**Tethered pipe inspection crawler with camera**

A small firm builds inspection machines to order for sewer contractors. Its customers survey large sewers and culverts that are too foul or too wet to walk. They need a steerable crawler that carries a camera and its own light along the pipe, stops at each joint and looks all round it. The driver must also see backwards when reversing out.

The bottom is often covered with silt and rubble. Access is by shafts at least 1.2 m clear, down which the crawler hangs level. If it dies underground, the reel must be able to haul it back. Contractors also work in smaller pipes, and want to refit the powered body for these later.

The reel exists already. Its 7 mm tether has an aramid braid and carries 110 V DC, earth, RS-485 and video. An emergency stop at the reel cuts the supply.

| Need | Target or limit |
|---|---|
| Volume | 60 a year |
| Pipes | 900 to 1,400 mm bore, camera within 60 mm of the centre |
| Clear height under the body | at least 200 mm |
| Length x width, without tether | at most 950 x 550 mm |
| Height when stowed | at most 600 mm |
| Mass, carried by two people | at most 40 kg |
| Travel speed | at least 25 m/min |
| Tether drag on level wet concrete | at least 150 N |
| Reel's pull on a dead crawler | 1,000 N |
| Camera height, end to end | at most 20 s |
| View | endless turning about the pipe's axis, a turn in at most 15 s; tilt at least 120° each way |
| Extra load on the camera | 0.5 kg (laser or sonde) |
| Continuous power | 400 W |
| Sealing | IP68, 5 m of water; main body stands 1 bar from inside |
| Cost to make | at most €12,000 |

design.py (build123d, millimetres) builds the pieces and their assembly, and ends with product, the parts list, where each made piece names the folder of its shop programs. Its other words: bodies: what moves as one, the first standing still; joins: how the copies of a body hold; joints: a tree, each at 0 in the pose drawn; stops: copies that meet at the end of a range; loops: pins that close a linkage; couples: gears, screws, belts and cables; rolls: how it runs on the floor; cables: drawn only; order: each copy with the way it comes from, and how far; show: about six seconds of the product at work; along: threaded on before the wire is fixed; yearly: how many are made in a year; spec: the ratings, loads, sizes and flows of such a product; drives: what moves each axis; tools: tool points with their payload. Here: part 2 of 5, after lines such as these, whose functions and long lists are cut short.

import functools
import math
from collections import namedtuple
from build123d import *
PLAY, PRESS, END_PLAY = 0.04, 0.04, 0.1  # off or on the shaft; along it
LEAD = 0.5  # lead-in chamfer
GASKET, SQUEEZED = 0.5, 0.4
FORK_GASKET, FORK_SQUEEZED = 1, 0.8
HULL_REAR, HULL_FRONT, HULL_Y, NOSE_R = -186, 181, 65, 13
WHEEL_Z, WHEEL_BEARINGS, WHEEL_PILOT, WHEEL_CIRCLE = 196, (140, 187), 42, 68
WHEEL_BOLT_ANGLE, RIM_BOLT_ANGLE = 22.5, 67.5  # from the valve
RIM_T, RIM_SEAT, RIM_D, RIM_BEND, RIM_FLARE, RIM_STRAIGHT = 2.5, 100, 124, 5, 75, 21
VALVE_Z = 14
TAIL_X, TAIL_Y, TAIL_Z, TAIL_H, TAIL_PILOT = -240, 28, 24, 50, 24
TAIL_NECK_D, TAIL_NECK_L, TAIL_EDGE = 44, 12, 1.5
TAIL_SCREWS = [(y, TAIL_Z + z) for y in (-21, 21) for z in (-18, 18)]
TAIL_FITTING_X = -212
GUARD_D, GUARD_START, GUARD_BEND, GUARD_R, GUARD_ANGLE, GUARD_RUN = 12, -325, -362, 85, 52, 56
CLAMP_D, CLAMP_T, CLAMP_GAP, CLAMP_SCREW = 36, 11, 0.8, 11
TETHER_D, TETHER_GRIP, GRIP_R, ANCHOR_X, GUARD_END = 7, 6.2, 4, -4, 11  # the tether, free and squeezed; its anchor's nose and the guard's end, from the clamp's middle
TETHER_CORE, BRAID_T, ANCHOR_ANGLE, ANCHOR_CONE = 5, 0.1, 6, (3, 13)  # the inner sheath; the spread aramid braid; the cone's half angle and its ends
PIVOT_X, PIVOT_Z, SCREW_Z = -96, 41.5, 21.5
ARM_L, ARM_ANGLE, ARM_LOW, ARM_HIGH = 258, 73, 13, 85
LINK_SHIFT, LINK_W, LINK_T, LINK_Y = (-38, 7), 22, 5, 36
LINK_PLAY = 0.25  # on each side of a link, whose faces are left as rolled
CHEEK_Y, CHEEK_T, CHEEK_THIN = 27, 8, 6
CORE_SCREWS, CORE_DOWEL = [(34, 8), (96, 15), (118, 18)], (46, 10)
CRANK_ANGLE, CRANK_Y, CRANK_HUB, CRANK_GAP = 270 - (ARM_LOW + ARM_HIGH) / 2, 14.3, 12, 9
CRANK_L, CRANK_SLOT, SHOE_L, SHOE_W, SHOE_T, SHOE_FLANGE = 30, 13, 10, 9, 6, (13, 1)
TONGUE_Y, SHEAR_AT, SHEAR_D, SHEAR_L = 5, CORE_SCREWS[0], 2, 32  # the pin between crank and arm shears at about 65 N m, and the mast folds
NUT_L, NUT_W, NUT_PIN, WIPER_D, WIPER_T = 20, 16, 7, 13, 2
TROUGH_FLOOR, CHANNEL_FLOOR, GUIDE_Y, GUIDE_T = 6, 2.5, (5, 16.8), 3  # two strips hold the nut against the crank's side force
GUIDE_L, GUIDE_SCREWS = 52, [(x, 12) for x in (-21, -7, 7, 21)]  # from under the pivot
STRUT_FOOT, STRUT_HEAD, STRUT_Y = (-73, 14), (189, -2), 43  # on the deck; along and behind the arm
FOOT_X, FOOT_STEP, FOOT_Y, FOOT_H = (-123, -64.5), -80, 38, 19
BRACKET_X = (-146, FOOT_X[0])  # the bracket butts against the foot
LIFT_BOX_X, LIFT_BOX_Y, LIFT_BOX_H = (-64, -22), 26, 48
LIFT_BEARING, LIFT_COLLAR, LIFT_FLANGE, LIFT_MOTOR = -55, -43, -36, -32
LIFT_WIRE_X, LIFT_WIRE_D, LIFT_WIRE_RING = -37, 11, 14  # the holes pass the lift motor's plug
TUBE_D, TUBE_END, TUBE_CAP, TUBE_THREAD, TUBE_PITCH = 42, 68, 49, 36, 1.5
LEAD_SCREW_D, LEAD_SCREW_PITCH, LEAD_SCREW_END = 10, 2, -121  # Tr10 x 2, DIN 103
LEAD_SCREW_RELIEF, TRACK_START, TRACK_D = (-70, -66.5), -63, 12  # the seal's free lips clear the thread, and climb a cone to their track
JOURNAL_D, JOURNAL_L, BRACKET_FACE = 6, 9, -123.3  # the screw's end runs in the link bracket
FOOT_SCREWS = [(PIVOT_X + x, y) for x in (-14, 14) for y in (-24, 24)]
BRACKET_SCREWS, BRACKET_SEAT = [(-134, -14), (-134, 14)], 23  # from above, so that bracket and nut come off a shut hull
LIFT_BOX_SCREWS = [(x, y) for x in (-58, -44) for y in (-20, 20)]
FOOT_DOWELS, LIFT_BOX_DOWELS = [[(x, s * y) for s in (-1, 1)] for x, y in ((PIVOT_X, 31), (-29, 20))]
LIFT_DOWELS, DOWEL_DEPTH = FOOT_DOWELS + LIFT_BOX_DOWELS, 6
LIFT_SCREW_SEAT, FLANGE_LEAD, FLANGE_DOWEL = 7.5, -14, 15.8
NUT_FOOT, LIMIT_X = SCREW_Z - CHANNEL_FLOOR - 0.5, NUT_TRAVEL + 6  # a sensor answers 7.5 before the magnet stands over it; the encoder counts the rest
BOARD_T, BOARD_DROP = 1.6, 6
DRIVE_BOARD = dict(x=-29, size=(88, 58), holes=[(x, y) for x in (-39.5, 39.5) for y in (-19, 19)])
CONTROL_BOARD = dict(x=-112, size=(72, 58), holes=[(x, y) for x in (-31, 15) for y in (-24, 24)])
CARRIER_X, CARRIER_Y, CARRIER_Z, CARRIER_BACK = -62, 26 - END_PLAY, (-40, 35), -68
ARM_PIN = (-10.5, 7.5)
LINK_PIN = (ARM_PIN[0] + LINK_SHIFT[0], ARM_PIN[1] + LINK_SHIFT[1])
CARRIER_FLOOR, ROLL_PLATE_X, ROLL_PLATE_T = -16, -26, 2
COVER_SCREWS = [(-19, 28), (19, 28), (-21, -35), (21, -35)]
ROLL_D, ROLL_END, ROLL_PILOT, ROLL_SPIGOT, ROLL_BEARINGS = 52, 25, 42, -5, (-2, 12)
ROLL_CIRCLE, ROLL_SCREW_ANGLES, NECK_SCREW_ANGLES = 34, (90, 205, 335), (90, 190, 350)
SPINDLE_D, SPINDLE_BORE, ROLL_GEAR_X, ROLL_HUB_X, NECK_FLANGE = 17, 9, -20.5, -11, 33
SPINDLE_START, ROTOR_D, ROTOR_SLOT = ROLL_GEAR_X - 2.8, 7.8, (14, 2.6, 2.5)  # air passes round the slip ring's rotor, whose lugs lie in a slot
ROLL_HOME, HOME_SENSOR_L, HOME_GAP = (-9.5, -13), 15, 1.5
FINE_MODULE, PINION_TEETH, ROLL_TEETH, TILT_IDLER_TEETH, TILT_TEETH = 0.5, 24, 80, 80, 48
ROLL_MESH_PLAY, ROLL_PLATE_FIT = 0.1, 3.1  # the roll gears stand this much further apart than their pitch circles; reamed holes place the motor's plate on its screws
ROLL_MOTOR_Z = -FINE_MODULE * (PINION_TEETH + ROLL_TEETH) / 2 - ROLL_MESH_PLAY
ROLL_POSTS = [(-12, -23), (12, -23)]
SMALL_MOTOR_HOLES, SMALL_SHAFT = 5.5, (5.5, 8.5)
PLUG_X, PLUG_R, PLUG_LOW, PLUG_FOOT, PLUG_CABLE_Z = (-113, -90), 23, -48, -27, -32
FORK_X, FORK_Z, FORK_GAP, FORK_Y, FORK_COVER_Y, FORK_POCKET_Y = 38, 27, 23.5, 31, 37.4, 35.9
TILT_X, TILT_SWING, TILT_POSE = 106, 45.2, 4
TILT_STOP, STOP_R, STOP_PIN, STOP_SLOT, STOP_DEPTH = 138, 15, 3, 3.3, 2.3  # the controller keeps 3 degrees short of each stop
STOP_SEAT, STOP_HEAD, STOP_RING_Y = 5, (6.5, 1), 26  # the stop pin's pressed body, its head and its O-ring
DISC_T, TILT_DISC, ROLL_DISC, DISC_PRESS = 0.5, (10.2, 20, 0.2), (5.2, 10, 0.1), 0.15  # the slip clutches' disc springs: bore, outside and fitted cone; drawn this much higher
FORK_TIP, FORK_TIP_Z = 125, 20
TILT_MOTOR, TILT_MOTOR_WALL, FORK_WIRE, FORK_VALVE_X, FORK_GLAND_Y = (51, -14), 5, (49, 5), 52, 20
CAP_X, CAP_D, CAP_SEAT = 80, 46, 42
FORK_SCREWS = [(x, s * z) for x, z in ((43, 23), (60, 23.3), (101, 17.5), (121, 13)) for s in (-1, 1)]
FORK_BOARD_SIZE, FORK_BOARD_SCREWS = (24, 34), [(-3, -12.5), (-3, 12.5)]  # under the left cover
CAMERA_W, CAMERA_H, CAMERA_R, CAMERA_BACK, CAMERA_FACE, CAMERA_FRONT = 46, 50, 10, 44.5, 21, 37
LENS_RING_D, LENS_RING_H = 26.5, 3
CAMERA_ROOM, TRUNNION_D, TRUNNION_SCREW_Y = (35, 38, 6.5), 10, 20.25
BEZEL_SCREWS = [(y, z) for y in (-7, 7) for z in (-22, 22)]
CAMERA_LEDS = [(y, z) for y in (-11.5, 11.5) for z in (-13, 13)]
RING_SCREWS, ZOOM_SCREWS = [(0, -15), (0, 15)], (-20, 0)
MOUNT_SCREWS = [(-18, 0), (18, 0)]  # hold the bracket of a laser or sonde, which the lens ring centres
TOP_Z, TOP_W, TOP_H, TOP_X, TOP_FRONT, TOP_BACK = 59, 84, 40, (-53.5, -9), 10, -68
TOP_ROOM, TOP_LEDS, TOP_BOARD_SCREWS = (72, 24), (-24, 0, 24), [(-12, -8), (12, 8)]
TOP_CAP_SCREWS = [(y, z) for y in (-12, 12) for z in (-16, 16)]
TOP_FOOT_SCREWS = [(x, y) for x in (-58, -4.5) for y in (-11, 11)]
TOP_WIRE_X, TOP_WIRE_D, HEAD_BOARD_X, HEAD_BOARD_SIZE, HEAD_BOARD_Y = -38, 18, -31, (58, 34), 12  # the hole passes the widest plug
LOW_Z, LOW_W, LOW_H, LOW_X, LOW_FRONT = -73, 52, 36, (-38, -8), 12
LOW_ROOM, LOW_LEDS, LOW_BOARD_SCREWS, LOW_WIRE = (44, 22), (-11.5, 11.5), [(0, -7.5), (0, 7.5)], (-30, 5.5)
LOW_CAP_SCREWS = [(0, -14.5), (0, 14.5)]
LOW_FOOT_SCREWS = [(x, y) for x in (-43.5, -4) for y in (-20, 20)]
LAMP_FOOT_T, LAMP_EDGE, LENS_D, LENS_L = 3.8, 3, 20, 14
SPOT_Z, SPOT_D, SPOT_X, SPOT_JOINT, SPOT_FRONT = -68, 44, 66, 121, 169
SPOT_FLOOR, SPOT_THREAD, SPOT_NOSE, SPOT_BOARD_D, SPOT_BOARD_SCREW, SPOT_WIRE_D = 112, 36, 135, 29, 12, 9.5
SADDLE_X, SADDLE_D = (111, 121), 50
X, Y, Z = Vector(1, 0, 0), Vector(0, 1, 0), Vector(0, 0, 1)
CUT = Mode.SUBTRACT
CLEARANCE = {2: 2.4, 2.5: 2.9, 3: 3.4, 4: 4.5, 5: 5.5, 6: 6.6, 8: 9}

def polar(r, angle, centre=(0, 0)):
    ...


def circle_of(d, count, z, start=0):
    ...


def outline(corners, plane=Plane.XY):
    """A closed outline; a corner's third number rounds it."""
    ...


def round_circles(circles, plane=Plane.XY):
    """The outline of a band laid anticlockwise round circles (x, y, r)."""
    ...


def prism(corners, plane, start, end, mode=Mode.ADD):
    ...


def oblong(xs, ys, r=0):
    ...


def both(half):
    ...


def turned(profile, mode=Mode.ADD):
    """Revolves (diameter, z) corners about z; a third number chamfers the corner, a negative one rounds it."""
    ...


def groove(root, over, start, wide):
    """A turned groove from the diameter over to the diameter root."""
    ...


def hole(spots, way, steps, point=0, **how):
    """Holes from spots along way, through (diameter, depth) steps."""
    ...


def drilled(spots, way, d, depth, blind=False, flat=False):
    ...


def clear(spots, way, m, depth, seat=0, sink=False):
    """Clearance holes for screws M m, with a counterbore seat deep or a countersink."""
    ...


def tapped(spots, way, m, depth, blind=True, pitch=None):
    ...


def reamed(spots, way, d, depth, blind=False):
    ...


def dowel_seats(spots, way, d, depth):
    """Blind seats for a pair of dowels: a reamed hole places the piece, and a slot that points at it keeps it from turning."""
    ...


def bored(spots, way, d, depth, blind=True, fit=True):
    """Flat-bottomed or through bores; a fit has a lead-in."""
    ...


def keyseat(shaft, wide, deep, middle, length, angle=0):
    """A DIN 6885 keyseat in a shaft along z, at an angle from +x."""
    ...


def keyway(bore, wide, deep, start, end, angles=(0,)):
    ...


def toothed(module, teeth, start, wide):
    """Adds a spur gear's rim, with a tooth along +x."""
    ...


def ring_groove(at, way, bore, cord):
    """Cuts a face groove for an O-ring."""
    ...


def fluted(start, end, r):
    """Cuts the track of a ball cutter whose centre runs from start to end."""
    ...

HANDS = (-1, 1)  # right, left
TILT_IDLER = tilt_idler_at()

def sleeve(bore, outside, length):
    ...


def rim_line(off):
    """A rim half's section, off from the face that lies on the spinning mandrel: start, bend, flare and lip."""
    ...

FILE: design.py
def rim_half(valve):
    """Seat 100 x 55 of a 3.00-4 tyre. Four bolts hold the halves together, so the wheel comes off its hub inflated."""
    with BuildPart() as rim:
        with BuildSketch(Plane.XZ):
            with BuildLine():
                sides = [rim_line(0), rim_line(RIM_T)]
                for start, bend, flare, lip in sides:
                    Line(start, bend[0])
                    ThreePointArc(*bend)
                    Line(bend[2], flare[0])
                    ThreePointArc(*flare)
                    Line(flare[2], lip)
                Line(sides[0][0], sides[1][0])
                Line(sides[0][3], sides[1][3])
            make_face()
        revolve(axis=Axis.Z)
        for m, angle in ((8, WHEEL_BOLT_ANGLE), (5, RIM_BOLT_ANGLE)):
            clear(circle_of(WHEEL_CIRCLE, 4, RIM_T, angle if valve else -angle), -Z, m, RIM_T)
        if valve:
            drilled([(RIM_SEAT / 2, 0, VALVE_Z)], -X, 10, RIM_T + 1)
    return rim.part


def make_outer_rim():
    return rim_half(True)


def make_inner_rim():
    return rim_half(False)


# ---- Tail
def make_tail_block():
    """Drawn along z from the hull's rear face, about the tether's axis."""
    with BuildPart() as block:
        length = HULL_REAR - TAIL_X
        shoulder = length - TAIL_NECK_L
        prism(oblong(both(TAIL_Y), both(TAIL_H / 2), 4), Plane.XY, 0, shoulder)
        chamfer(block.faces().sort_by(Axis.Z)[-1].edges(), TAIL_EDGE)
        turned([(0, shoulder), (TAIL_NECK_D, shoulder), (TAIL_NECK_D, length, TAIL_EDGE), (0, length)])
        with BuildSketch():
            Circle((TAIL_PILOT - PLAY) / 2)
        extrude(amount=-5)
        ring_groove((0, 0, 0), Z, 30, 2)
        tapped([(0, 0, length)], -Z, 24, 16, pitch=1.5)  # the tether socket's M24 x 1.5
        drilled([(0, 0, -5)], Z, 18, length - 12)
        clear([(y, z - TAIL_Z, shoulder) for y, z in TAIL_SCREWS], -Z, 5, shoulder, seat=shoulder - 36)
        middle = HULL_REAR - TAIL_FITTING_X
        tapped([(0, TAIL_H / 2, middle)], -Y, 8, TAIL_H / 2 - 7, blind=False, pitch=1)
        for s in HANDS:
            tapped([(s * TAIL_Y, 0, middle)], X * -s, 6, 11)
    return block.part


GUARD_TRACK = ((CLAMP_D / 2 + 7, 0, 0), (ANCHOR_X, 0, 0))  # its round end seats the anchor
GRIP_TRACK = ((-CLAMP_D / 2 - 5, 0, TETHER_GRIP / 2 - GRIP_R), (ANCHOR_X, 0, TETHER_GRIP / 2 - GRIP_R))


def make_tether_clamp():
    """One of two equal halves; they hold the guard's end at +x, then the tether's anchor, and squeeze the tether itself from there on."""
    with BuildPart() as half:
        turned([(0, CLAMP_GAP / 2), (CLAMP_D, CLAMP_GAP / 2, 0.3), (CLAMP_D, CLAMP_T, -2.5), (0, CLAMP_T)])
        fluted(*GUARD_TRACK, GUARD_D / 2)
        fluted(*GRIP_TRACK, GRIP_R)
        clear([(0, CLAMP_SCREW, CLAMP_T)], -Z, 5, CLAMP_T - CLAMP_GAP / 2)
        tapped([(0, -CLAMP_SCREW, CLAMP_T)], -Z, 5, CLAMP_T - CLAMP_GAP / 2, blind=False)
    return half.part


def anchor_bore(z):
    return TETHER_D + 0.2 + 2 * z * math.tan(math.radians(ANCHOR_ANGLE))


def make_tether_anchor():
    """The socket in which the tether's jacket and aramid braid end; its round nose seats in the clamp."""
    with BuildPart() as socket:
        d, end = GUARD_D - 0.1, GUARD_END - ANCHOR_X - 0.2
        Sphere(d / 2)
        turned([(0, 0), (d, 0), (d, end, 0.2), (0, end)])
        turned([(0, -d), (anchor_bore(0), -d), (anchor_bore(0), 0), (anchor_bore(end), end), (0, end)], CUT)
    return socket.part


def make_anchor_cone():
    """The braid is spread over it and potted. The pull wedges it tighter, and the cores pass through it unloaded."""
    with BuildPart() as cone:
        turned([*[(anchor_bore(z) - 2 * BRAID_T, z) for z in ANCHOR_CONE], *[(TETHER_CORE + 0.2, z) for z in ANCHOR_CONE[::-1]]])
    return cone.part


# ---- Lift. Fixed pieces stand on the deck; the arm has x along it and y behind it
FOOT_CHEEK_Y = (GUIDE_Y[1] + 0.2, CHEEK_Y - 1 - END_PLAY)
LINK_BOSS_Y = LINK_Y - 1 - LINK_PLAY
LINK_FOOT = (PIVOT_X + LINK_SHIFT[0], PIVOT_Z + LINK_SHIFT[1])
LINK_SCREW_Y, EAR_SCREW_Y, STRUT_SCREW_Y = LINK_Y + LINK_T + LINK_PLAY - 8, CHEEK_Y + CHEEK_THIN + END_PLAY - 8, STRUT_Y + 3 + 2 * END_PLAY - 12  # where the shoulders seat


def pivot_seat(at, face, seat, s, shoulder, m, depth, blind=True):
    """The pilot and thread of a shoulder screw that comes from the side s."""
    drilled([(at[0], s * face, at[1])], Y * -s, shoulder + 0.1, face - seat, flat=True)
    tapped([(at[0], s * seat, at[1])], Y * -s, m, depth, blind)


def deck_holes(screws, dowels):
    tapped([(*p, 0) for p in screws], Z, 6, 12.2)
    dowel_seats([(*p, 0) for p in dowels], Z, 4, DOWEL_DEPTH + 0.5)


def make_lift_foot():
    with BuildPart() as foot:
        lug = CHEEK_Y + CHEEK_T
        edge = [(FOOT_X[0], FOOT_Y, 2), (FOOT_STEP - 6, FOOT_Y, 4), (FOOT_STEP, lug, 8), (FOOT_X[1], lug, 2)]
        prism([(x, -y, r) for x, y, r in edge] + edge[::-1], Plane.XY, 0, FOOT_H)
        with BuildSketch(Plane.XZ):
            with Locations((PIVOT_X, PIVOT_Z)):
                Circle(20)
                Rectangle(40, PIVOT_Z - FOOT_H, align=(Align.CENTER, Align.MAX))
        extrude(amount=FOOT_CHEEK_Y[1], both=True)
        prism(oblong(FOOT_X, both(FOOT_CHEEK_Y[0])), Plane.XY, TROUGH_FLOOR, PIVOT_Z + 20, CUT)  # for the crank and nut
        prism(oblong(FOOT_X, both(NUT_W / 2 + 0.4)), Plane.XY, CHANNEL_FLOOR, TROUGH_FLOOR, CUT)
        tapped([(PIVOT_X + x, s * y, 0) for x, y in GUIDE_SCREWS for s in HANDS], Z, 3, TROUGH_FLOOR, blind=False)
        reamed([(PIVOT_X, -FOOT_CHEEK_Y[1], PIVOT_Z)], Y, 12, 2 * FOOT_CHEEK_Y[1])
        deck_holes(FOOT_SCREWS, FOOT_DOWELS)
        for s in HANDS:
            pivot_seat((STRUT_FOOT[0], STRUT_FOOT[1]), lug, STRUT_SCREW_Y, s, 6, 5, 8.3)
            tapped([(x, s * FOOT_Y, 11) for x in (-117, -104, -91)], Y * -s, 4, 5)  # for accessories
    return foot.part


def make_guide_strip():
    with BuildPart() as strip:
        prism(oblong(both(GUIDE_L / 2), GUIDE_Y, 1.5), Plane.XY, 0, GUIDE_T)
        clear([(*p, GUIDE_T) for p in GUIDE_SCREWS], -Z, 3, GUIDE_T, sink=True)
    return strip.part


def make_link_bracket():
    with BuildPart() as bracket:
        extrude(round_circles([(BRACKET_X[0] + 1, 1, 1), (BRACKET_X[1] - 1, 1, 1), (*LINK_FOOT, 10)], Plane.XZ), LINK_BOSS_Y, both=True)
        saddle = SCREW_Z + 8
        prism(oblong(BRACKET_X, both(20)), Plane.XY, saddle, LINK_FOOT[1] + 10, CUT)
        reamed([(BRACKET_FACE, 0, SCREW_Z)], -X, JOURNAL_D + 2, 8.3, blind=True)
        clear([(*p, saddle) for p in BRACKET_SCREWS], -Z, 5, saddle, seat=saddle - BRACKET_SEAT)
        for s in HANDS:
            pivot_seat(LINK_FOOT, LINK_BOSS_Y, LINK_SCREW_Y, s, 8, 6, LINK_SCREW_Y - 20, blind=False)
    return bracket.part


LIFT_SEAL = LIFT_BOX_X[0] + 1.5
LIFT_BOX_FLUTES = [[(x, s * (LIFT_BOX_Y + 0.4), LIFT_BOX_H - 11) for x in LIFT_BOX_X] for s in HANDS]


def make_lift_housing():
    with BuildPart() as housing:
        prism([(-LIFT_BOX_Y, 0), (LIFT_BOX_Y, 0), (LIFT_BOX_Y, LIFT_BOX_H, 4), (-LIFT_BOX_Y, LIFT_BOX_H, 4)], Plane.YZ, *LIFT_BOX_X)
        for start, end in LIFT_BOX_FLUTES:
            fluted(start, end, 1)
        on_axis, mouth = lambda x: [(x, 0, SCREW_Z)], LIFT_BOX_X[1]
        bored(on_axis(mouth), -X, TUBE_THREAD + 1, 4)
        bored(on_axis(mouth - 4), -X, TUBE_THREAD - TUBE_PITCH, mouth - 4 - LIFT_FLANGE, fit=False)
        hole(on_axis(mouth - 4), -X, [(TUBE_THREAD, 0), (TUBE_THREAD, 7.5)], kind="thread", m=TUBE_THREAD, pitch=TUBE_PITCH, thread=7.5)
        bored(on_axis(LIFT_FLANGE), -X, 28, LIFT_FLANGE - LIFT_BEARING)  # 3001 bearing
        bored(on_axis(LIFT_BEARING), -X, 19, LIFT_BEARING - LIFT_SEAL)  # 12 x 19 x 5 seal
        drilled(on_axis(LIFT_SEAL), -X, TRACK_D + 1, LIFT_SEAL - LIFT_BOX_X[0])
        reamed([(LIFT_FLANGE, 0, SCREW_Z + FLANGE_DOWEL)], -X, 2, 4.5, blind=True)
        drilled([(LIFT_WIRE_X, 0, 0)], Z, LIFT_WIRE_D, 9, flat=True)
        deck_holes(LIFT_BOX_SCREWS, LIFT_BOX_DOWELS)
    return housing.part


TUBE_FLOOR = TUBE_END - 6


def make_motor_tube():
    with BuildPart() as tube:
        mouth = LIFT_BOX_X[1] + 0.2
        turned([(32.5, LIFT_MOTOR), (TUBE_THREAD, LIFT_MOTOR, 0.7), (TUBE_THREAD, mouth), (TUBE_D, mouth, 0.3), (TUBE_D, TUBE_CAP), (TUBE_D - 1, TUBE_CAP), (TUBE_D - 1, TUBE_END, -3),
                (0, TUBE_END), (0, TUBE_FLOOR), (32.5, TUBE_FLOOR)])
        groove(34, TUBE_THREAD + 1, mouth - 3.2, 3.2)  # the thread's relief holds the O-ring
        groove(TUBE_D - 1, TUBE_D + 1, mouth + 7, 1)
        groove(TUBE_D - 2, TUBE_D + 1, TUBE_CAP + 8, 1)
    return tube.part


def make_motor_flange():
    with BuildPart() as flange:
        rim = TUBE_THREAD - TUBE_PITCH - 0.15
        turned([(16.1, LIFT_FLANGE), (rim, LIFT_FLANGE, 0.3), (rim, LIFT_MOTOR, 0.3), (16.1, LIFT_MOTOR, 0.3)])
        thick = LIFT_MOTOR - LIFT_FLANGE
        clear(circle_of(22, 4, LIFT_FLANGE, 45), Z, 3, thick, sink=True)
        with BuildSketch(Plane.XY.offset(LIFT_FLANGE)):  # open notches for the dowel and for the motor's lead
            for y, wide in ((FLANGE_DOWEL, 2.1), (FLANGE_LEAD, 5)):
                SlotCenterPoint((0, 1.5 * y), (0, y), wide)
        extrude(amount=thick, mode=CUT)
    return flange.part


def make_thrust_sleeve():
    return sleeve(24, 27.8, LIFT_FLANGE - LIFT_COLLAR)


COUPLING_SCREW, COUPLING_D = -39, 15


def make_lead_screw():
    with BuildPart() as screw:
        collar, end = LIFT_COLLAR, LIFT_FLANGE + 1
        tip, journal = LEAD_SCREW_END - JOURNAL_L, JOURNAL_D - 0.1
        relief, cone = LEAD_SCREW_RELIEF
        turned([(0, tip), (journal, tip, LEAD), (journal, LEAD_SCREW_END), (LEAD_SCREW_D, LEAD_SCREW_END, 1.3), (LEAD_SCREW_D, cone), (TRACK_D, TRACK_START), (TRACK_D, collar),
                (COUPLING_D, collar), (COUPLING_D, end, 0.3), (0, end)])
        groove(7.4, 11, relief, cone - relief)
        groove(11.5, 13, LIFT_BEARING - 1.1, 1.1)
        reamed([(0, 0, end)], -Z, 6, 13.5, blind=True)
        tapped([(COUPLING_D / 2, 0, COUPLING_SCREW)], -X, 4, 5.5, blind=False)
    return screw.part


def make_lift_nut():
    """The screw runs along x, the trunnions along z; the guide strips lie in the grooves of its foot."""
    with BuildPart() as nut:
        prism(oblong(both(NUT_L / 2), (-NUT_FOOT, NUT_W / 2)), Plane.XY, *both(NUT_W / 2))
        Cylinder((NUT_PIN - PLAY) / 2, 2 * CRANK_Y)
        strip = TROUGH_FLOOR - SCREW_Z
        for s in HANDS:
            prism(oblong(both(NUT_L / 2), (strip - END_PLAY, strip + GUIDE_T + END_PLAY)), Plane.XY, *sorted((s * (GUIDE_Y[0] - 0.3), s * NUT_W / 2)), CUT)
            drilled([(s * NUT_L / 2, 0, 0)], X * -s, WIPER_D, WIPER_T, flat=True)
        tapped([(NUT_L / 2 - WIPER_T, 0, 0)], -X, LEAD_SCREW_D, NUT_L - 2 * WIPER_T, blind=False, pitch=LEAD_SCREW_PITCH)
        drilled([(0, -NUT_FOOT, 0)], Y, 6.1, 3, flat=True)  # the magnet
    return nut.part


def make_screw_wiper():
    """A ring of greased felt in each end of the nut sweeps the grit off the thread."""
    with BuildPart() as wiper:
        turned(oblong((LEAD_SCREW_D - 1, WIPER_D), (0, WIPER_T)))
    return wiper.part


def make_lift_shoe():
    """Turns on a trunnion of the nut, and slides flat in the crank's slot; its flange lies between nut and prongs."""
    with BuildPart() as shoe:
        prism(oblong(both(SHOE_L / 2), both(SHOE_W / 2), 1.5), Plane.XY, 0, SHOE_T)
        prism(oblong(both(SHOE_L / 2), both(SHOE_FLANGE[0] / 2), 1.5), Plane.XY, 0, SHOE_FLANGE[1])
        reamed([(0, 0, SHOE_T)], -Z, NUT_PIN, SHOE_T)
    return shoe.part


CHEEK = [(-16, -21.5, 15.5), (26, -8, 20), (162, 13.5, 5), (181, -11.5, 6), (ARM_L + 12, -11, 10), (ARM_L + 12, 11, 10), (ARM_L - 12, 11, 4), (ARM_L - 36, -2, 8.5), (ARM_L - 62, 36, 8),
         (168, 38, 20), (22, 16), (-16, 16, 15.5)]
CHEEK_STEPS = (24, 165, 198)  # the beam and the ear are thinner than boss and shoulder


def arm_cheek(s):
    """The cheek on the side s of z, with its relief outward."""
    with BuildPart() as cheek:
        inner, outer, thin = s * CHEEK_Y, s * (CHEEK_Y + CHEEK_T), s * (CHEEK_Y + CHEEK_THIN)
        prism(CHEEK, Plane.XY, *sorted((inner, outer)))
        for xs in (CHEEK_STEPS[:2], (CHEEK_STEPS[2], ARM_L + 20)):
            prism(oblong(xs, both(50)), Plane.XY, *sorted((thin, outer)), CUT)
        inward = Z * -s
        bored([(0, 0, outer)], inward, 24, 0.6, fit=False)
        reamed([(0, 0, outer - 0.6 * s)], inward, 10, CHEEK_T - 0.6)
        reamed([(ARM_L, 0, thin)], inward, 10, CHEEK_THIN)
        reamed([(*CORE_DOWEL, thin)], inward, 4, CHEEK_THIN)
        clear([(*p, thin) for p in CORE_SCREWS], inward, 4, CHEEK_THIN, sink=True)
        drilled([(*STRUT_HEAD, outer)], inward, 6.1, CHEEK_Y + CHEEK_T - STRUT_SCREW_Y, flat=True)
        tapped([(*STRUT_HEAD, s * STRUT_SCREW_Y)], inward, 5, STRUT_SCREW_Y - CHEEK_Y, blind=False)
    return cheek.part


def make_right_cheek():
    return arm_cheek(1)


def make_left_cheek():
    return arm_cheek(-1)


CORE_START, CORE_END, CORE_SLOT, PIVOT_SCREW_ANGLE = 22, 126, 43, 120
CORE_BEAM = [(CORE_START, 1, 2), (78, 2), (CORE_END, 9.5, 3), (CORE_END, 27, 3), (CORE_START, 15, 2)]


def make_arm_core():
    """The beam between the cheeks. The crank's tongue lies in its slot, and the first two cheek screws shut the shear pin in."""
    with BuildPart() as core:
        prism(CORE_BEAM, Plane.XY, -CHEEK_Y, CHEEK_Y)
        slot = TONGUE_Y + 2 * END_PLAY
        with BuildSketch(Plane.XZ):
            SlotCenterPoint((CORE_START, 0), (CORE_SLOT, 0), 2 * slot)
        extrude(amount=30, both=True, mode=CUT)
        for s in HANDS:
            tapped([(*p, s * CHEEK_Y) for p in CORE_SCREWS], Z * -s, 4, 11.3)
            reamed([(*SHEAR_AT, s * CHEEK_Y)], Z * -s, SHEAR_D + 0.05, CHEEK_Y - slot)
            reamed([(*CORE_DOWEL, s * CHEEK_Y)], Z * -s, 4, 6.5, blind=True)
    return core.part


def make_lift_crank():
    """Sits on the pivot shaft. The nut's shoes push its four prongs, and its tongue drives the arm through the shear pin."""
    with BuildPart() as crank:
        extrude(round_circles([(0, 0, CRANK_HUB - 2), (*SHEAR_AT, 6)]), TONGUE_Y, both=True)
        with BuildSketch(Plane.XY.rotated((0, 0, CRANK_ANGLE))):
            Circle(CRANK_HUB)
            edge = [(0, CRANK_HUB, 0), (CRANK_SLOT + 5, CRANK_HUB, 10), (CRANK_L, CRANK_HUB - 2, 1.5)]
            add(outline([(x, -y, r) for x, y, r in edge] + edge[::-1]))
            add(outline(oblong((CRANK_SLOT, CRANK_L + 5), both(SHOE_W / 2 + 0.05), 3.1)), mode=CUT)
        extrude(amount=CRANK_Y, both=True)
        fillet([e for e in crank.edges().filter_by(Axis.Z) if abs(e.length - 2 * TONGUE_Y) < 0.01 and e.center().length < CRANK_HUB + 0.01], 3.5)
        prism(oblong((CRANK_GAP, CRANK_L), both(CRANK_HUB + 1)), Plane.XY.rotated((0, 0, CRANK_ANGLE)), *both(NUT_W / 2 + SHOE_FLANGE[1] + 2 * END_PLAY), CUT)
        reamed([(0, 0, CRANK_Y)], -Z, 10, 2 * CRANK_Y)
        reamed([(*SHEAR_AT, TONGUE_Y)], -Z, SHEAR_D + 0.05, 2 * TONGUE_Y)
        tapped([(*polar(CRANK_HUB, PIVOT_SCREW_ANGLE), 0)], -Vector(*polar(1, PIVOT_SCREW_ANGLE)), 4, CRANK_HUB - 4, blind=False)
    return crank.part


def make_shear_pin():
    with BuildPart() as pin:
        Cylinder(SHEAR_D / 2, SHEAR_L)
    return pin.part


def make_pivot_shaft():
    with BuildPart() as shaft:
        half = CHEEK_Y + CHEEK_T - 0.2
        turned([(0, -half), (10 - PLAY, -half, LEAD), (10 - PLAY, half, LEAD), (0, half)])
        prism(oblong((4.5, 6), both(5)), Plane.XY, -3, 3, CUT)  # the set screw's flat
    return shaft.part


def make_levelling_link():
    with BuildPart() as link:
        with BuildSketch():
            SlotCenterPoint((ARM_L / 2, 0), (ARM_L, 0), LINK_W)
        extrude(amount=LINK_T)
        reamed([(x, 0, LINK_T) for x in (0, ARM_L)], -Z, 10, LINK_T)
    return link.part


def make_strut_spacer():
    return sleeve(6.2, 10, STRUT_Y - 3 - CHEEK_Y - CHEEK_T)


# ---- Carrier and roll joint
CARRIER_ROOM = [(0, 0, 21.5), (-10, -28.5, 7), (10, -28.5, 7)]
CARRIER_FACE = oblong(both(CARRIER_Y), CARRIER_Z, 3)


def make_carrier():
    with BuildPart() as carrier:
        prism(CARRIER_FACE, Plane.YZ, CARRIER_X, 0)
        with BuildSketch(Plane.XZ):
            with Locations(LINK_PIN):
                Circle(7)
        extrude(amount=LINK_BOSS_Y, both=True)
        extrude(round_circles(CARRIER_ROOM, Plane.YZ.offset(CARRIER_X)), CARRIER_FLOOR - CARRIER_X, dir=X, mode=CUT)
        bored([(0, 0, 0)], -X, ROLL_PILOT, -ROLL_SPIGOT)
        bored([(ROLL_SPIGOT, 0, 0)], -X, 24.5, ROLL_SPIGOT - CARRIER_FLOOR, blind=False, fit=False)
        clear([(CARRIER_FLOOR, *polar(ROLL_CIRCLE / 2, a)) for a in ROLL_SCREW_ANGLES], X, 3, ROLL_SPIGOT - CARRIER_FLOOR, seat=3.3)
        tapped([(CARRIER_FLOOR, *p) for p in ROLL_POSTS], X, 3, 7)
        drilled([(CARRIER_FLOOR, 0, ROLL_MOTOR_Z)], X, 12, 9.2, flat=True)  # room for the slip clutch
        tapped([(CARRIER_X, *p) for p in COVER_SCREWS], X, 3, 7)
        for s in HANDS:
            pivot_seat(ARM_PIN, CARRIER_Y, EAR_SCREW_Y, s, 8, 6, 9.5)
            pivot_seat(LINK_PIN, LINK_BOSS_Y, LINK_SCREW_Y, s, 8, 6, 9.5)
        tapped([(*p, CARRIER_Z[1]) for p in TOP_FOOT_SCREWS], -Z, 3, 7.2)
        drilled([(TOP_WIRE_X, 0, CARRIER_Z[1])], -Z, TOP_WIRE_D, 16)
        ring_groove((HEAD_BOARD_X, 0, CARRIER_Z[1]), -Z, 35, 1.5)
        tapped([(*p, CARRIER_Z[0]) for p in LOW_FOOT_SCREWS], Z, 3, 7.2)
        drilled([(*LOW_WIRE, CARRIER_Z[0])], Z, 5, 6)
        ring_groove((*LOW_WIRE, CARRIER_Z[0]), Z, 9, 1.5)
    return carrier.part


def make_carrier_cover():
    with BuildPart() as cover:
        face = CARRIER_X - SQUEEZED
        prism(CARRIER_FACE, Plane.YZ, CARRIER_BACK, face)
        bored([(face, 0, ROLL_MOTOR_Z)], -X, 19, 3, fit=False)  # behind the roll motor
        tapped([(CARRIER_BACK, 0, 0)], X, 20, face - CARRIER_BACK, blind=False, pitch=1.5)
        clear([(CARRIER_BACK, *p) for p in COVER_SCREWS], X, 3, face - CARRIER_BACK, sink=True)
    return cover.part


def gasket(face, opening, screws, m, thick=GASKET):
    with BuildPart() as sheet:
        with BuildSketch():
            add(face)
            add(opening, mode=CUT)
            with Locations(*screws):
                Circle(CLEARANCE[m] / 2, mode=CUT)
        extrude(amount=thick)
    return sheet.part


def make_carrier_gasket():
    return gasket(outline(CARRIER_FACE), round_circles(CARRIER_ROOM), COVER_SCREWS, 3)


PLUG_FACE = [(0, 0, PLUG_R), (-12, PLUG_LOW + 4, 4), (12, PLUG_LOW + 4, 4)]
PLUG_WELL_X, PLUG_LANYARD = sum(PLUG_X) / 2, (-88, -17, -41)


def make_plug_housing():
    with BuildPart() as housing:
        extrude(round_circles(PLUG_FACE, Plane.YZ.offset(PLUG_X[0])), CARRIER_BACK - 0.3 - PLUG_X[0], dir=X)
        fillet(housing.faces().sort_by(Axis.X)[0].edges(), 3)
        prism(oblong(both(PLUG_R), (PLUG_FOOT, PLUG_R)), Plane.YZ, PLUG_X[1], CARRIER_BACK, CUT)  # the foot stays, and steadies the plug
        bored([(PLUG_X[1], 0, 0)], -X, 18.5, 19, fit=False)
        hole([(PLUG_X[1], 0, 0)], -X, [(20, 0), (20, 12)], kind="thread", m=20, pitch=1.5, thread=12)
        drilled([(PLUG_WELL_X, 0, PLUG_LOW)], Z, 14.5, -PLUG_LOW - 4)
        hole([(PLUG_WELL_X, 0, PLUG_LOW)], Z, [(16, 0), (16, 9)], kind="thread", m=16, pitch=1.5, thread=9)
        drilled([(PLUG_X[0], 0, PLUG_CABLE_Z)], X, 9, 7)
        tapped([PLUG_LANYARD], Y, 3, 6)  # for the dust cap's lanyard
    return housing.part


ROLL_CLIP, ROLL_SEAL = ROLL_BEARINGS[1] + 5, ROLL_END - 5


def make_roll_housing():
    with BuildPart() as housing:
        pilot = ROLL_PILOT - PLAY
        turned([(22.5, ROLL_SPIGOT + 0.2), (pilot, ROLL_SPIGOT + 0.2, LEAD), (pilot, 0), (ROLL_D, 0, 2), (ROLL_D, ROLL_END - 3, 2.5), (ROLL_D - 10, ROLL_END - 3), (ROLL_D - 10, ROLL_END, 1),
                (30, ROLL_END, LEAD), (30, ROLL_SEAL), (26, ROLL_SEAL, 0.3), (26, ROLL_BEARINGS[0]), (22.5, ROLL_BEARINGS[0])])  # two 6803 bearings and a 20 x 30 x 5 seal
        groove(ROLL_PILOT - 2.4, ROLL_PILOT + 1, -3.3, 2.1)
        groove(27.2, 25, ROLL_CLIP, 1.3)  # spiral retaining ring 26 x 1.2, which has no lugs
        tapped([(*polar(ROLL_CIRCLE / 2, a), ROLL_SPIGOT + 0.2) for a in ROLL_SCREW_ANGLES], Z, 3, 7.2)
    return housing.part


ROLL_KEY = (-15.75, 8)

def make_roll_spindle():
    with BuildPart() as spindle:
        start, neck = SPINDLE_START, ROLL_END + 1
        turned([(SPINDLE_BORE, start, 0.3), (SPINDLE_D, start, LEAD), (SPINDLE_D, ROLL_CLIP), (20, ROLL_CLIP, LEAD), (20, neck), (26, neck, 0.3), (26, NECK_FLANGE), (42, NECK_FLANGE, LEAD),
                (42, FORK_X, 0.3), (16 - PLAY, FORK_X), (16 - PLAY, FORK_X + 4.5, LEAD), (SPINDLE_BORE, FORK_X + 4.5, 1)])
        groove(16.2, 18, ROLL_GEAR_X - 1.1, 1.1)
        groove(13.6, 17, FORK_X + 1, 2.1)
        keyseat(SPINDLE_D, 3, 1.8, *ROLL_KEY)
        with BuildSketch(Plane.XY.offset(start)):
            SlotOverall(*ROTOR_SLOT[:2], rotation=90)
        extrude(amount=ROTOR_SLOT[2], mode=CUT)
        clear([(*polar(ROLL_CIRCLE / 2, a), NECK_FLANGE) for a in NECK_SCREW_ANGLES], Z, 3, FORK_X - NECK_FLANGE)
    return spindle.part


def make_roll_spacer():
    return sleeve(SPINDLE_D + 0.1, 19.8, ROLL_BEARINGS[1] - ROLL_BEARINGS[0] - 5)


def make_roll_gear():
    with BuildPart() as gear:
        toothed(FINE_MODULE, ROLL_TEETH, ROLL_GEAR_X, 3.5)
        turned([(0, ROLL_GEAR_X), (23, ROLL_GEAR_X), (23, ROLL_HUB_X, 0.3), (0, ROLL_HUB_X)])
        turned([(0, ROLL_GEAR_X), (SPINDLE_D, ROLL_GEAR_X), (SPINDLE_D, ROLL_HUB_X - 0.3), (SPINDLE_D + 0.6, ROLL_HUB_X), (0, ROLL_HUB_X)], CUT)
        keyway(SPINDLE_D, 3, 1.4, ROLL_GEAR_X, ROLL_HUB_X)
        drilled([(*ROLL_HOME, ROLL_GEAR_X)], Z, 4.1, 2, flat=True)  # the magnet that marks upright
    return gear.part


SMALL_BORE, SMALL_FLAT = 3, 1  # the motor's shaft, and its flat from the axis


def small_bore(start, end, blind=False):
    """Cuts the bore for the flatted shaft of a small motor; a blind one has room for the broach's chips."""
    drilled([((SMALL_FLAT - SMALL_BORE / 2) / 2, 0, start)], Z, SMALL_FLAT + SMALL_BORE / 2 - 0.1, end - start + 0.5 * blind, blind)
    with BuildSketch(Plane.XY.offset(start)) as bore:
        Circle(SMALL_BORE / 2)
        with Locations((SMALL_FLAT + SMALL_BORE / 2, 0)):
            Rectangle(SMALL_BORE, SMALL_BORE, mode=CUT)
    extrude(bore.sketch, end - start, dir=Z, mode=CUT)


def make_pinion():
    with BuildPart() as pinion:
        toothed(FINE_MODULE, PINION_TEETH, SMALL_SHAFT[0], SMALL_SHAFT[1] - SMALL_SHAFT[0])
        small_bore(*SMALL_SHAFT)
    return pinion.part


# The roll's slip clutch, from the motor's face: hub, pinion, washer, two nested disc springs and a lock nut, which is set to slip at 0.55 N m
SLIP_HUB, SLIP_D, SLIP_FLAT, SLIP_FACE_D = (4.2, 18.5), 5, 2, 10.5
SLIP_PINION, SLIP_WASHER_T, SLIP_BORE_END = (SMALL_SHAFT[0], 9.5), 1, SMALL_SHAFT[1] + 0.3
SLIP_NUT = SLIP_PINION[1] + SLIP_WASHER_T + 2 * DISC_T + ROLL_DISC[2]


def make_roll_clutch_hub():
    with BuildPart() as hub:
        start, end = SLIP_HUB
        turned([(0, start), (SLIP_FACE_D, start), (SLIP_FACE_D, SLIP_PINION[0]), (SLIP_D, SLIP_PINION[0]), (SLIP_D, end, LEAD), (0, end)])
        prism(oblong((SLIP_FLAT, SLIP_D), both(SLIP_D)), Plane.XY, SLIP_PINION[1] - 0.3, end, CUT)
        small_bore(start, SLIP_BORE_END, blind=True)
    return hub.part


def make_roll_pinion():
    with BuildPart() as pinion:
        start, end = SLIP_PINION
        toothed(FINE_MODULE, PINION_TEETH, start, end - start)
        reamed([(0, 0, start)], Z, SLIP_D + 0.05, end - start)
    return pinion.part


def make_roll_clutch_washer():
    """Its flat keeps the slipping pinion from working the nut loose."""
    with BuildPart() as washer:
        with BuildSketch():
            Circle(SLIP_FACE_D / 2)
            with BuildSketch(mode=CUT):
                Circle(SLIP_D / 2 + 0.1)
                with Locations((SLIP_FLAT + 0.1 + SLIP_D / 2, 0)):
                    Rectangle(SLIP_D, SLIP_D, mode=CUT)
        extrude(amount=SLIP_WASHER_T)
    return washer.part


SLIP_RING_SCREW = 9


def make_roll_plate():
    """Carries the roll motor, the slip ring and the home sensor."""
    with BuildPart() as plate:
        extrude(round_circles([(0, 0, 13), (*ROLL_POSTS[0], 4.5), (0, ROLL_MOTOR_Z, 8.5), (*ROLL_POSTS[1], 4.5)]), ROLL_PLATE_T, dir=Z)
        top = lambda points: [(*p, ROLL_PLATE_T) for p in points]
        drilled(top([(0, 0)]), -Z, 13, ROLL_PLATE_T)
        reamed(top([(0, ROLL_MOTOR_Z)]), -Z, 6.1, ROLL_PLATE_T)
        reamed(top(ROLL_POSTS), -Z, ROLL_PLATE_FIT, ROLL_PLATE_T)
        clear(top((0, ROLL_MOTOR_Z + y) for y in both(SMALL_MOTOR_HOLES)), -Z, 2, ROLL_PLATE_T)
        tapped(top((x, 0) for x in both(SLIP_RING_SCREW)), -Z, 2, ROLL_PLATE_T, blind=False)
        tapped(top([ROLL_HOME]), -Z, 5, ROLL_PLATE_T, blind=False, pitch=0.5)
    return plate.part


# ---- Fork and camera
FORK_SIDE = [(FORK_X, -FORK_Z, 3), (86, -FORK_Z, 20), (107, -FORK_TIP_Z, 10), (FORK_TIP, -FORK_TIP_Z, 3), (FORK_TIP, FORK_TIP_Z, 3), (107, FORK_TIP_Z, 10), (86, FORK_Z, 20), (FORK_X, FORK_Z, 3)]
SADDLE_SCREWS = [(sum(SADDLE_X) / 2 - 0.5, y) for y in both((FORK_GAP + FORK_Y) / 2)]


def make_fork():
    with BuildPart() as fork:
        prism(FORK_SIDE, Plane.XZ, -FORK_Y, FORK_Y)
        prism(oblong((TILT_X - TILT_SWING, FORK_TIP), both(FORK_GAP)), Plane.XY, -FORK_Z, FORK_Z, CUT)
        side = lambda points, y: [(x, y, z) for x, z in points]
        bored([(FORK_X, 0, 0)], X, 16, 4.7)
        drilled([(FORK_X + 4.7, 0, 0)], X, 9, 8, blind=True)
        tapped([(FORK_X, *polar(ROLL_CIRCLE / 2, a)) for a in NECK_SCREW_ANGLES], X, 3, 5.8)
        drilled(side([FORK_WIRE], FORK_Y), -Y, 9, FORK_Y + 4, blind=True)
        drilled(side([TILT_MOTOR], FORK_Y), -Y, 16.5, 2 * FORK_Y - TILT_MOTOR_WALL, flat=True)
        drilled(side([TILT_MOTOR], -FORK_Y), Y, 6.1, TILT_MOTOR_WALL)
        clear(side([(TILT_MOTOR[0] + x, TILT_MOTOR[1]) for x in both(SMALL_MOTOR_HOLES)], -FORK_Y), Y, 2, TILT_MOTOR_WALL, seat=2.2)
        reamed(side([TILT_IDLER], -FORK_Y), Y, 4, 4.2, blind=True)
        drilled(side([(TILT_X - STOP_R, 0)], -FORK_Y), Y, STOP_HEAD[0] + 0.5, STOP_HEAD[1], flat=True)
        reamed(side([(TILT_X - STOP_R, 0)], STOP_HEAD[1] - FORK_Y), Y, STOP_SEAT, FORK_Y - STOP_HEAD[1] - FORK_GAP)
        long, high = [size / 2 + 0.2 for size in FORK_BOARD_SIZE]
        prism(oblong((CAP_X - long, CAP_X + long), both(high), 3.2), Plane.XZ, -FORK_Y, BOARD_T - FORK_Y, CUT)  # the fork board's seat
        tapped(side([(CAP_X - x, z) for x, z in FORK_BOARD_SCREWS], FORK_Y - BOARD_T), -Y, 2, 3.9)
        for s in HANDS:
            bored(side([(TILT_X, 0)], s * FORK_Y), Y * -s, 19, 5)  # 6800 bearing
            bored(side([(TILT_X, 0)], s * (FORK_Y - 5)), Y * -s, 15, FORK_Y - 5 - FORK_GAP, blind=False)  # 10 x 15 x 2 seal
            tapped(side(FORK_SCREWS, s * FORK_Y), Y * -s, 2, 4.7)
        tapped([(*p, -FORK_TIP_Z) for p in SADDLE_SCREWS], Z, 3, 6.8)
        tapped([(FORK_VALVE_X, 0, FORK_Z)], -Z, 5, 7)
        drilled([(FORK_VALVE_X, 0, FORK_Z - 8)], -Z, 3, FORK_Z - 8 - FORK_WIRE[1])
        tapped([(TILT_MOTOR[0], FORK_GLAND_Y, -FORK_Z)], Z, 6, 6.5, blind=False)
    return fork.part


def gear_room(plane=Plane.XY):
    with BuildSketch(plane) as room:
        for at, r in ((TILT_MOTOR, 8.5), (TILT_IDLER, 21.3), ((CAP_X, 0), CAP_SEAT / 2 + 0.5), ((TILT_X, 0), 13.3), (FORK_WIRE, 6.5), ((52, -3), 7.5), ((57, 6), 7.5)):
            with Locations(at):
                Circle(r)
    return room.sketch


def fork_cover(s):
    """The cover on the side s of z."""
    with BuildPart() as cover:
        inner = FORK_Y + FORK_SQUEEZED
        prism(FORK_SIDE, Plane.XY, *sorted((s * inner, s * FORK_COVER_Y)))
        chamfer(cover.faces().sort_by(Axis.Z)[-1 if s > 0 else 0].edges(), 0.8)
        extrude(gear_room(Plane.XY.offset(s * inner)), FORK_POCKET_Y - inner, dir=Z * s, mode=CUT)
        bored([(CAP_X, 0, s * FORK_COVER_Y)], Z * -s, CAP_SEAT, FORK_COVER_Y - FORK_POCKET_Y, blind=False)
        clear([(*p, s * FORK_COVER_Y) for p in FORK_SCREWS], Z * -s, 2, FORK_COVER_Y - inner, seat=2.2)
    return cover.part


def make_right_fork_cover():
    return fork_cover(1)


def make_left_fork_cover():
    return fork_cover(-1)


def make_fork_gasket():
    return gasket(outline(FORK_SIDE), gear_room(), FORK_SCREWS, 2, FORK_GASKET)


def make_fork_cap():
    with BuildPart() as cap:
        top = FORK_COVER_Y + 1.2
        turned([(0, FORK_POCKET_Y), (CAP_SEAT - 2 * PLAY, FORK_POCKET_Y, 0.3), (CAP_SEAT - 2 * PLAY, FORK_COVER_Y), (CAP_D, FORK_COVER_Y), (CAP_D, top, LEAD), (0, top)])
    return cap.part


def make_tilt_stop_pin():
    """Pressed into the fork up to its head; an O-ring seals its hole."""
    with BuildPart() as pin:
        tip, seat, (head, high) = CAMERA_W / 2 - STOP_DEPTH + 0.3, STOP_SEAT + PRESS / 2, STOP_HEAD
        turned([(0, tip), (STOP_PIN, tip, 0.3), (STOP_PIN, FORK_GAP), (seat, FORK_GAP, 0.3), (seat, FORK_Y - high), (head, FORK_Y - high), (head, FORK_Y), (0, FORK_Y)])
        groove(STOP_SEAT - 1.5, STOP_SEAT + 1, STOP_RING_Y - 0.7, 1.4)
    return pin.part


TILT_GEAR_Y, TILT_CLIP = (FORK_Y + 0.4, FORK_Y + 3.6), FORK_Y + 1
TILT_WEB = TILT_CLIP + 2 * DISC_T + TILT_DISC[2]
TRUNNION_START, TRUNNION_FLAT = CAMERA_ROOM[0] / 2, TRUNNION_D / 2 - 0.6


def make_tilt_idler():
    with BuildPart() as gear:
        toothed(FINE_MODULE, TILT_IDLER_TEETH, TILT_GEAR_Y[0], TILT_GEAR_Y[1] - TILT_GEAR_Y[0])
        turned([(0, FORK_Y + END_PLAY), (9, FORK_Y + END_PLAY), (9, FORK_POCKET_Y - END_PLAY), (0, FORK_POCKET_Y - END_PLAY)])
        reamed([(0, 0, FORK_POCKET_Y - END_PLAY)], -Z, 4.05, FORK_POCKET_Y - FORK_Y - 2 * END_PLAY)
    return gear.part


def trunnion(d, start, end):
    """A trunnion with a head from start to end."""
    turned([(0, TRUNNION_START), (TRUNNION_D, TRUNNION_START, LEAD), (TRUNNION_D, start), (d, start), (d, end), (0, end)])
    prism(oblong((TRUNNION_FLAT, 6), both(5)), Plane.XY, TRUNNION_SCREW_Y - 1.7, TRUNNION_SCREW_Y + 1.7, CUT)  # the set screw's flat


def make_drive_trunnion():
    with BuildPart() as pin:
        trunnion(22, TILT_GEAR_Y[1], FORK_POCKET_Y - 0.3)
        groove(9.6, 11, TILT_CLIP - 1.1, 1.1)
    return pin.part


def make_tilt_gear():
    """Two nested disc springs clamp it against the trunnion's head with 500 N, so that it slips at about 1 N m."""
    with BuildPart() as gear:
        start, end = TILT_GEAR_Y
        toothed(FINE_MODULE, TILT_TEETH, start, end - start)
        recess, bore = TILT_DISC[1] + 0.4, TRUNNION_D + 0.05
        turned([(0, start), (recess, start), (recess, TILT_WEB), (bore, TILT_WEB), (bore, end - 0.3), (bore + 0.6, end), (0, end)], CUT)
    return gear.part


def make_wire_trunnion():
    with BuildPart() as pin:
        end = FORK_Y + 1
        trunnion(12.5, FORK_Y, end)
        turned([(0, TRUNNION_START), (6, TRUNNION_START), (6, end - 2), (10, end), (0, end)], CUT)
    return pin.part


CAMERA_SECTION = oblong(both(CAMERA_W / 2), both(CAMERA_H / 2), CAMERA_R)
CAMERA_OPENING = oblong(both(CAMERA_ROOM[0] / 2), both(CAMERA_ROOM[1] / 2), CAMERA_ROOM[2])
CAMERA_FLOOR = -36
CAMERA_FLUTES = [((-30, y, CAMERA_H / 2 + 1), (4, y, CAMERA_H / 2 + 1)) for y in both(7)]


def make_camera_housing():
    with BuildPart() as housing:
        prism(CAMERA_SECTION, Plane.YZ, -CAMERA_BACK, CAMERA_FACE)
        Cylinder(CAMERA_BACK, CAMERA_W, rotation=(90, 0, 0), mode=Mode.INTERSECT)  # the back turns inside the fork
        prism(CAMERA_OPENING, Plane.YZ, CAMERA_FLOOR, CAMERA_FACE, CUT)
        for start, end in CAMERA_FLUTES:
            fluted(start, end, 2)
        with BuildSketch(Plane.XZ.offset(CAMERA_W / 2)):  # the fork's stop pin runs in this groove
            half = TILT_STOP - math.degrees((STOP_SLOT - STOP_PIN) / 2 / STOP_R)
            SlotArc(CenterArc((0, 0), STOP_R, 180 - half, 2 * half, mode=Mode.PRIVATE), STOP_SLOT)
        extrude(amount=-STOP_DEPTH, mode=CUT)
        drilled([(CAP_X - TILT_X, CAMERA_W / 2, 0)], -Y, 6.1, 3, flat=True)  # the magnet that marks straight ahead
        reamed([(0, -CAMERA_W / 2, 0)], Y, TRUNNION_D + 0.05, CAMERA_W)
        tapped([(CAMERA_FACE, y, 0) for y in both(TRUNNION_SCREW_Y)], -X, 3, CAMERA_FACE - 4, blind=False)
        tapped([(CAMERA_FACE, *p) for p in BEZEL_SCREWS], -X, 2, 5.5)
        clear([(x, 0, -CAMERA_H / 2) for x in ZOOM_SCREWS], Z, 2.5, (CAMERA_H - CAMERA_ROOM[1]) / 2, sink=True)
    return housing.part


BEZEL_BACK = CAMERA_FACE + SQUEEZED


def make_camera_bezel():
    with BuildPart() as bezel:
        prism(CAMERA_SECTION, Plane.YZ, BEZEL_BACK, CAMERA_FRONT)
        chamfer(bezel.faces().sort_by(Axis.X)[-1].edges(), 0.8)
        with BuildSketch(Plane.YZ.offset(CAMERA_FRONT)):
            Circle(LENS_RING_D / 2)
        extrude(amount=LENS_RING_H)
        thick = CAMERA_FRONT - BEZEL_BACK
        bored([(CAMERA_FRONT + LENS_RING_H, 0, 0)], -X, 24.1, LENS_RING_H + 3.5, fit=False)
        bored([(CAMERA_FRONT - 3.5, 0, 0)], -X, 20, thick - 3.5, blind=False, fit=False)
        drilled([(CAMERA_FRONT, *p) for p in CAMERA_LEDS], -X, 8.1, 12, flat=True)
        drilled([(CAMERA_FRONT - 12, *p) for p in CAMERA_LEDS], -X, 7, thick - 12)
        clear([(CAMERA_FRONT, *p) for p in BEZEL_SCREWS], -X, 2, thick, seat=thick - 7)
        tapped([(BEZEL_BACK, *p) for p in RING_SCREWS], X, 2, 5.2)
        tapped([(CAMERA_FRONT, *p) for p in MOUNT_SCREWS], -X, 3, 7)
    return bezel.part


def make_bezel_gasket():
    return gasket(outline(CAMERA_SECTION), outline(CAMERA_OPENING), BEZEL_SCREWS, 2)


# ---- Lamps, each about its own middle line
def stadium(wide, high, plane=Plane.XY):
    with BuildSketch(plane) as shape:
        SlotOverall(wide, high)
    return shape.sketch


TOP_FOOT_Y, TOP_FOOT_Z, LOW_FOOT_Z = 22, CARRIER_Z[1] - TOP_Z, CARRIER_Z[0] - LOW_Z
TOP_FLUTES = [((-48, y, TOP_H / 2 + 0.5), (-32, y, TOP_H / 2 + 0.5)) for y in (-9, 0, 9)]


def make_top_housing():
    with BuildPart() as housing:
        extrude(stadium(TOP_W, TOP_H, Plane.YZ.offset(TOP_X[0])), TOP_X[1] - TOP_X[0], dir=X)
        prism(oblong(both(TOP_FOOT_Y), (TOP_FOOT_Z, 0)), Plane.YZ, *TOP_X)
        prism(oblong(both(TOP_FOOT_Y), (TOP_FOOT_Z, TOP_FOOT_Z + LAMP_FOOT_T)), Plane.YZ, CARRIER_X, 0)
        extrude(stadium(*TOP_ROOM, Plane.YZ.offset(TOP_X[0])), TOP_X[1] - TOP_X[0], dir=X, mode=CUT)
        for start, end in TOP_FLUTES:
            fluted(start, end, 2)
        for x, way in zip(TOP_X, (X, -X)):
            tapped([(x, *p) for p in TOP_CAP_SCREWS], way, 3, 7)
        floor = -TOP_ROOM[1] / 2 - TOP_FOOT_Z
        clear([(*p, TOP_FOOT_Z + LAMP_FOOT_T) for p in TOP_FOOT_SCREWS], -Z, 3, LAMP_FOOT_T, sink=True)
        clear([(HEAD_BOARD_X, y, TOP_FOOT_Z) for y in both(HEAD_BOARD_Y)], Z, 3, floor, sink=True)
        drilled([(TOP_WIRE_X, 0, TOP_FOOT_Z)], Z, TOP_WIRE_D, floor)
    return housing.part


def lamp_front(wide, high, back, front, leds, screws, board_screws):
    """A lamp's front: each lens goes in from behind, up to a lip."""
    with BuildPart() as cap:
        extrude(stadium(wide, high, Plane.YZ.offset(back)), front - back, dir=X)
        fillet(cap.faces().sort_by(Axis.X)[-1].edges(), LAMP_EDGE)
        bored([(back, y, 0) for y in leds], X, LENS_D + 0.1, front - back - 2, fit=False)
        bored([(front - 2, y, 0) for y in leds], X, LENS_D - 2, 2, blind=False, fit=False)
        clear([(front, *p) for p in screws], -X, 3, front - back, seat=front - back - 10)
        tapped([(back, *p) for p in board_screws], X, 2, 5.2)
    return cap.part


def make_top_front():
    return lamp_front(TOP_W, TOP_H, TOP_X[1] + SQUEEZED, TOP_FRONT, TOP_LEDS, TOP_CAP_SCREWS, TOP_BOARD_SCREWS)


def make_top_back():
    with BuildPart() as cap:
        face = TOP_X[0] - SQUEEZED
        extrude(stadium(TOP_W, TOP_H, Plane.YZ.offset(TOP_BACK)), face - TOP_BACK, dir=X)
        fillet(cap.faces().sort_by(Axis.X)[0].edges(), 5)
        bored([(face, 0, 0)], -X, 22.1, face - TOP_BACK - 1.5, fit=False)  # the rear camera
        bored([(TOP_BACK + 1.5, 0, 0)], -X, 19, 1.5, blind=False, fit=False)
        clear([(TOP_BACK, *p) for p in TOP_CAP_SCREWS], X, 3, face - TOP_BACK, seat=face - TOP_BACK - 6)
    return cap.part


def make_top_gasket():
    return gasket(stadium(TOP_W, TOP_H), stadium(*TOP_ROOM), TOP_CAP_SCREWS, 3)


def make_low_housing():
    with BuildPart() as housing:
        under = LOW_FOOT_Z - LAMP_FOOT_T
        with BuildSketch(Plane.YZ.offset(LOW_X[0])) as section:
            SlotOverall(LOW_W, LOW_H)
            add(outline(oblong(both(10), (0, LOW_FOOT_Z))))
            add(outline(oblong(both(24), (under, LOW_FOOT_Z))))
            fillet([v for v in section.vertices() if abs(abs(v.X) - 10) < 0.01 and v.Y < LOW_FOOT_Z], 4.5)
        extrude(amount=LOW_X[1] - LOW_X[0])
        prism(oblong(both(24), (under, LOW_FOOT_Z)), Plane.YZ, -48, 0)
        extrude(stadium(*LOW_ROOM, Plane.YZ.offset(LOW_X[0] + 3)), LOW_X[1] - LOW_X[0], dir=X, mode=CUT)
        tapped([(LOW_X[1], *p) for p in LOW_CAP_SCREWS], -X, 3, 7)
        clear([(*p, LOW_FOOT_Z) for p in LOW_FOOT_SCREWS], -Z, 3, LAMP_FOOT_T)
        drilled([(*LOW_WIRE, LOW_FOOT_Z)], -Z, 5, LOW_FOOT_Z - LOW_ROOM[1] / 2)
    return housing.part


def make_low_front():
    return lamp_front(LOW_W, LOW_H, LOW_X[1] + SQUEEZED, LOW_FRONT, LOW_LEDS, LOW_CAP_SCREWS, LOW_BOARD_SCREWS)


def make_low_gasket():
    return gasket(stadium(LOW_W, LOW_H), stadium(*LOW_ROOM), LOW_CAP_SCREWS, 3)


def make_spot_body():
    with BuildPart() as body:
        turned([(0, SPOT_X), (SPOT_D, SPOT_X, -9), (SPOT_D, SPOT_JOINT, 0.3), (SPOT_THREAD, SPOT_JOINT), (SPOT_THREAD, SPOT_NOSE, 0.7), (30.5, SPOT_NOSE), (30.5, SPOT_FLOOR),
                (SPOT_WIRE_D, SPOT_FLOOR), (SPOT_WIRE_D, SPOT_X + 6), (0, SPOT_X + 6)])
        groove(34.6, SPOT_THREAD + 1, SPOT_JOINT, 3.2)  # the thread's relief holds the O-ring
        tapped([(0, 0, SPOT_X)], Z, 8, 6, blind=False, pitch=1)
        tapped([(x, 0, SPOT_FLOOR) for x in both(SPOT_BOARD_SCREW)], -Z, 2, 5.2)
    return body.part


SPOT_GLASS = SPOT_NOSE + 5


def make_spot_hood():
    with BuildPart() as hood:
        turned([(SPOT_THREAD + 1, SPOT_JOINT, 0.3), (SPOT_D - 1, SPOT_JOINT, 0.3), (SPOT_D - 1, SPOT_FRONT, LEAD), (SPOT_D - 6, SPOT_FRONT), (30, SPOT_GLASS + 6), (30, SPOT_GLASS + 4),
                (34.1, SPOT_GLASS + 4), (34.1, SPOT_GLASS), (SPOT_THREAD, SPOT_GLASS), (SPOT_THREAD, SPOT_JOINT + 4), (SPOT_THREAD + 1, SPOT_JOINT + 4)])
        groove(SPOT_THREAD + 0.6, SPOT_THREAD - 1, SPOT_GLASS - 3, 3)
    return hood.part


SADDLE_BOSS = SPOT_Z - 31


def make_spot_saddle():
    """Hangs from both arms of the fork, open at the top where the camera swings through."""
    with BuildPart() as saddle:
        horn = SPOT_Z + 19
        with BuildSketch(Plane.YZ.offset(SADDLE_X[0])) as section:
            with Locations((0, SPOT_Z)):
                Circle(SADDLE_D / 2)
            add(outline(oblong(both(FORK_Y), (SPOT_Z + 14, -FORK_TIP_Z))))
            add(outline(oblong(both(5.5), (SADDLE_BOSS, SPOT_Z), 1)))
            fillet([v for v in section.vertices() if abs(math.hypot(v.X, v.Y - SPOT_Z) - SADDLE_D / 2) < 0.01 and abs(v.Y - SPOT_Z) > 1], 3.5)
            add(outline(oblong(both(FORK_GAP), (horn, 0), 3.5)), mode=CUT)
            with Locations((0, SPOT_Z)):
                Circle(SPOT_D / 2 + 0.05, mode=CUT)
        extrude(amount=SADDLE_X[1] - SADDLE_X[0])
        clear([(*p, SPOT_Z - 8) for p in SADDLE_SCREWS], Z, 3, -FORK_TIP_Z - SPOT_Z + 8, seat=22)
        tapped([(sum(SADDLE_X) / 2, 0, SADDLE_BOSS)], Z, 5, 9.5, blind=False)
    return saddle.part


# ---- Circuit boards, bare
def board(shape, holes, m, openings=()):
    with BuildPart() as blank:
        with BuildSketch():
            add(shape)
            with Locations(*holes):
                Circle((m + 0.2) / 2, mode=CUT)
            for x, y, d in openings:
                with Locations((x, y)):
                    Circle(d / 2, mode=CUT)
        extrude(amount=BOARD_T)
    return blank.part


def card(size, r):
    return outline(oblong(both(size[0] / 2), both(size[1] / 2), r))


def make_drive_board():
    return board(card(DRIVE_BOARD["size"], 5), DRIVE_BOARD["holes"], 3)


def make_control_board():
    return board(card(CONTROL_BOARD["size"], 3), CONTROL_BOARD["holes"], 3)
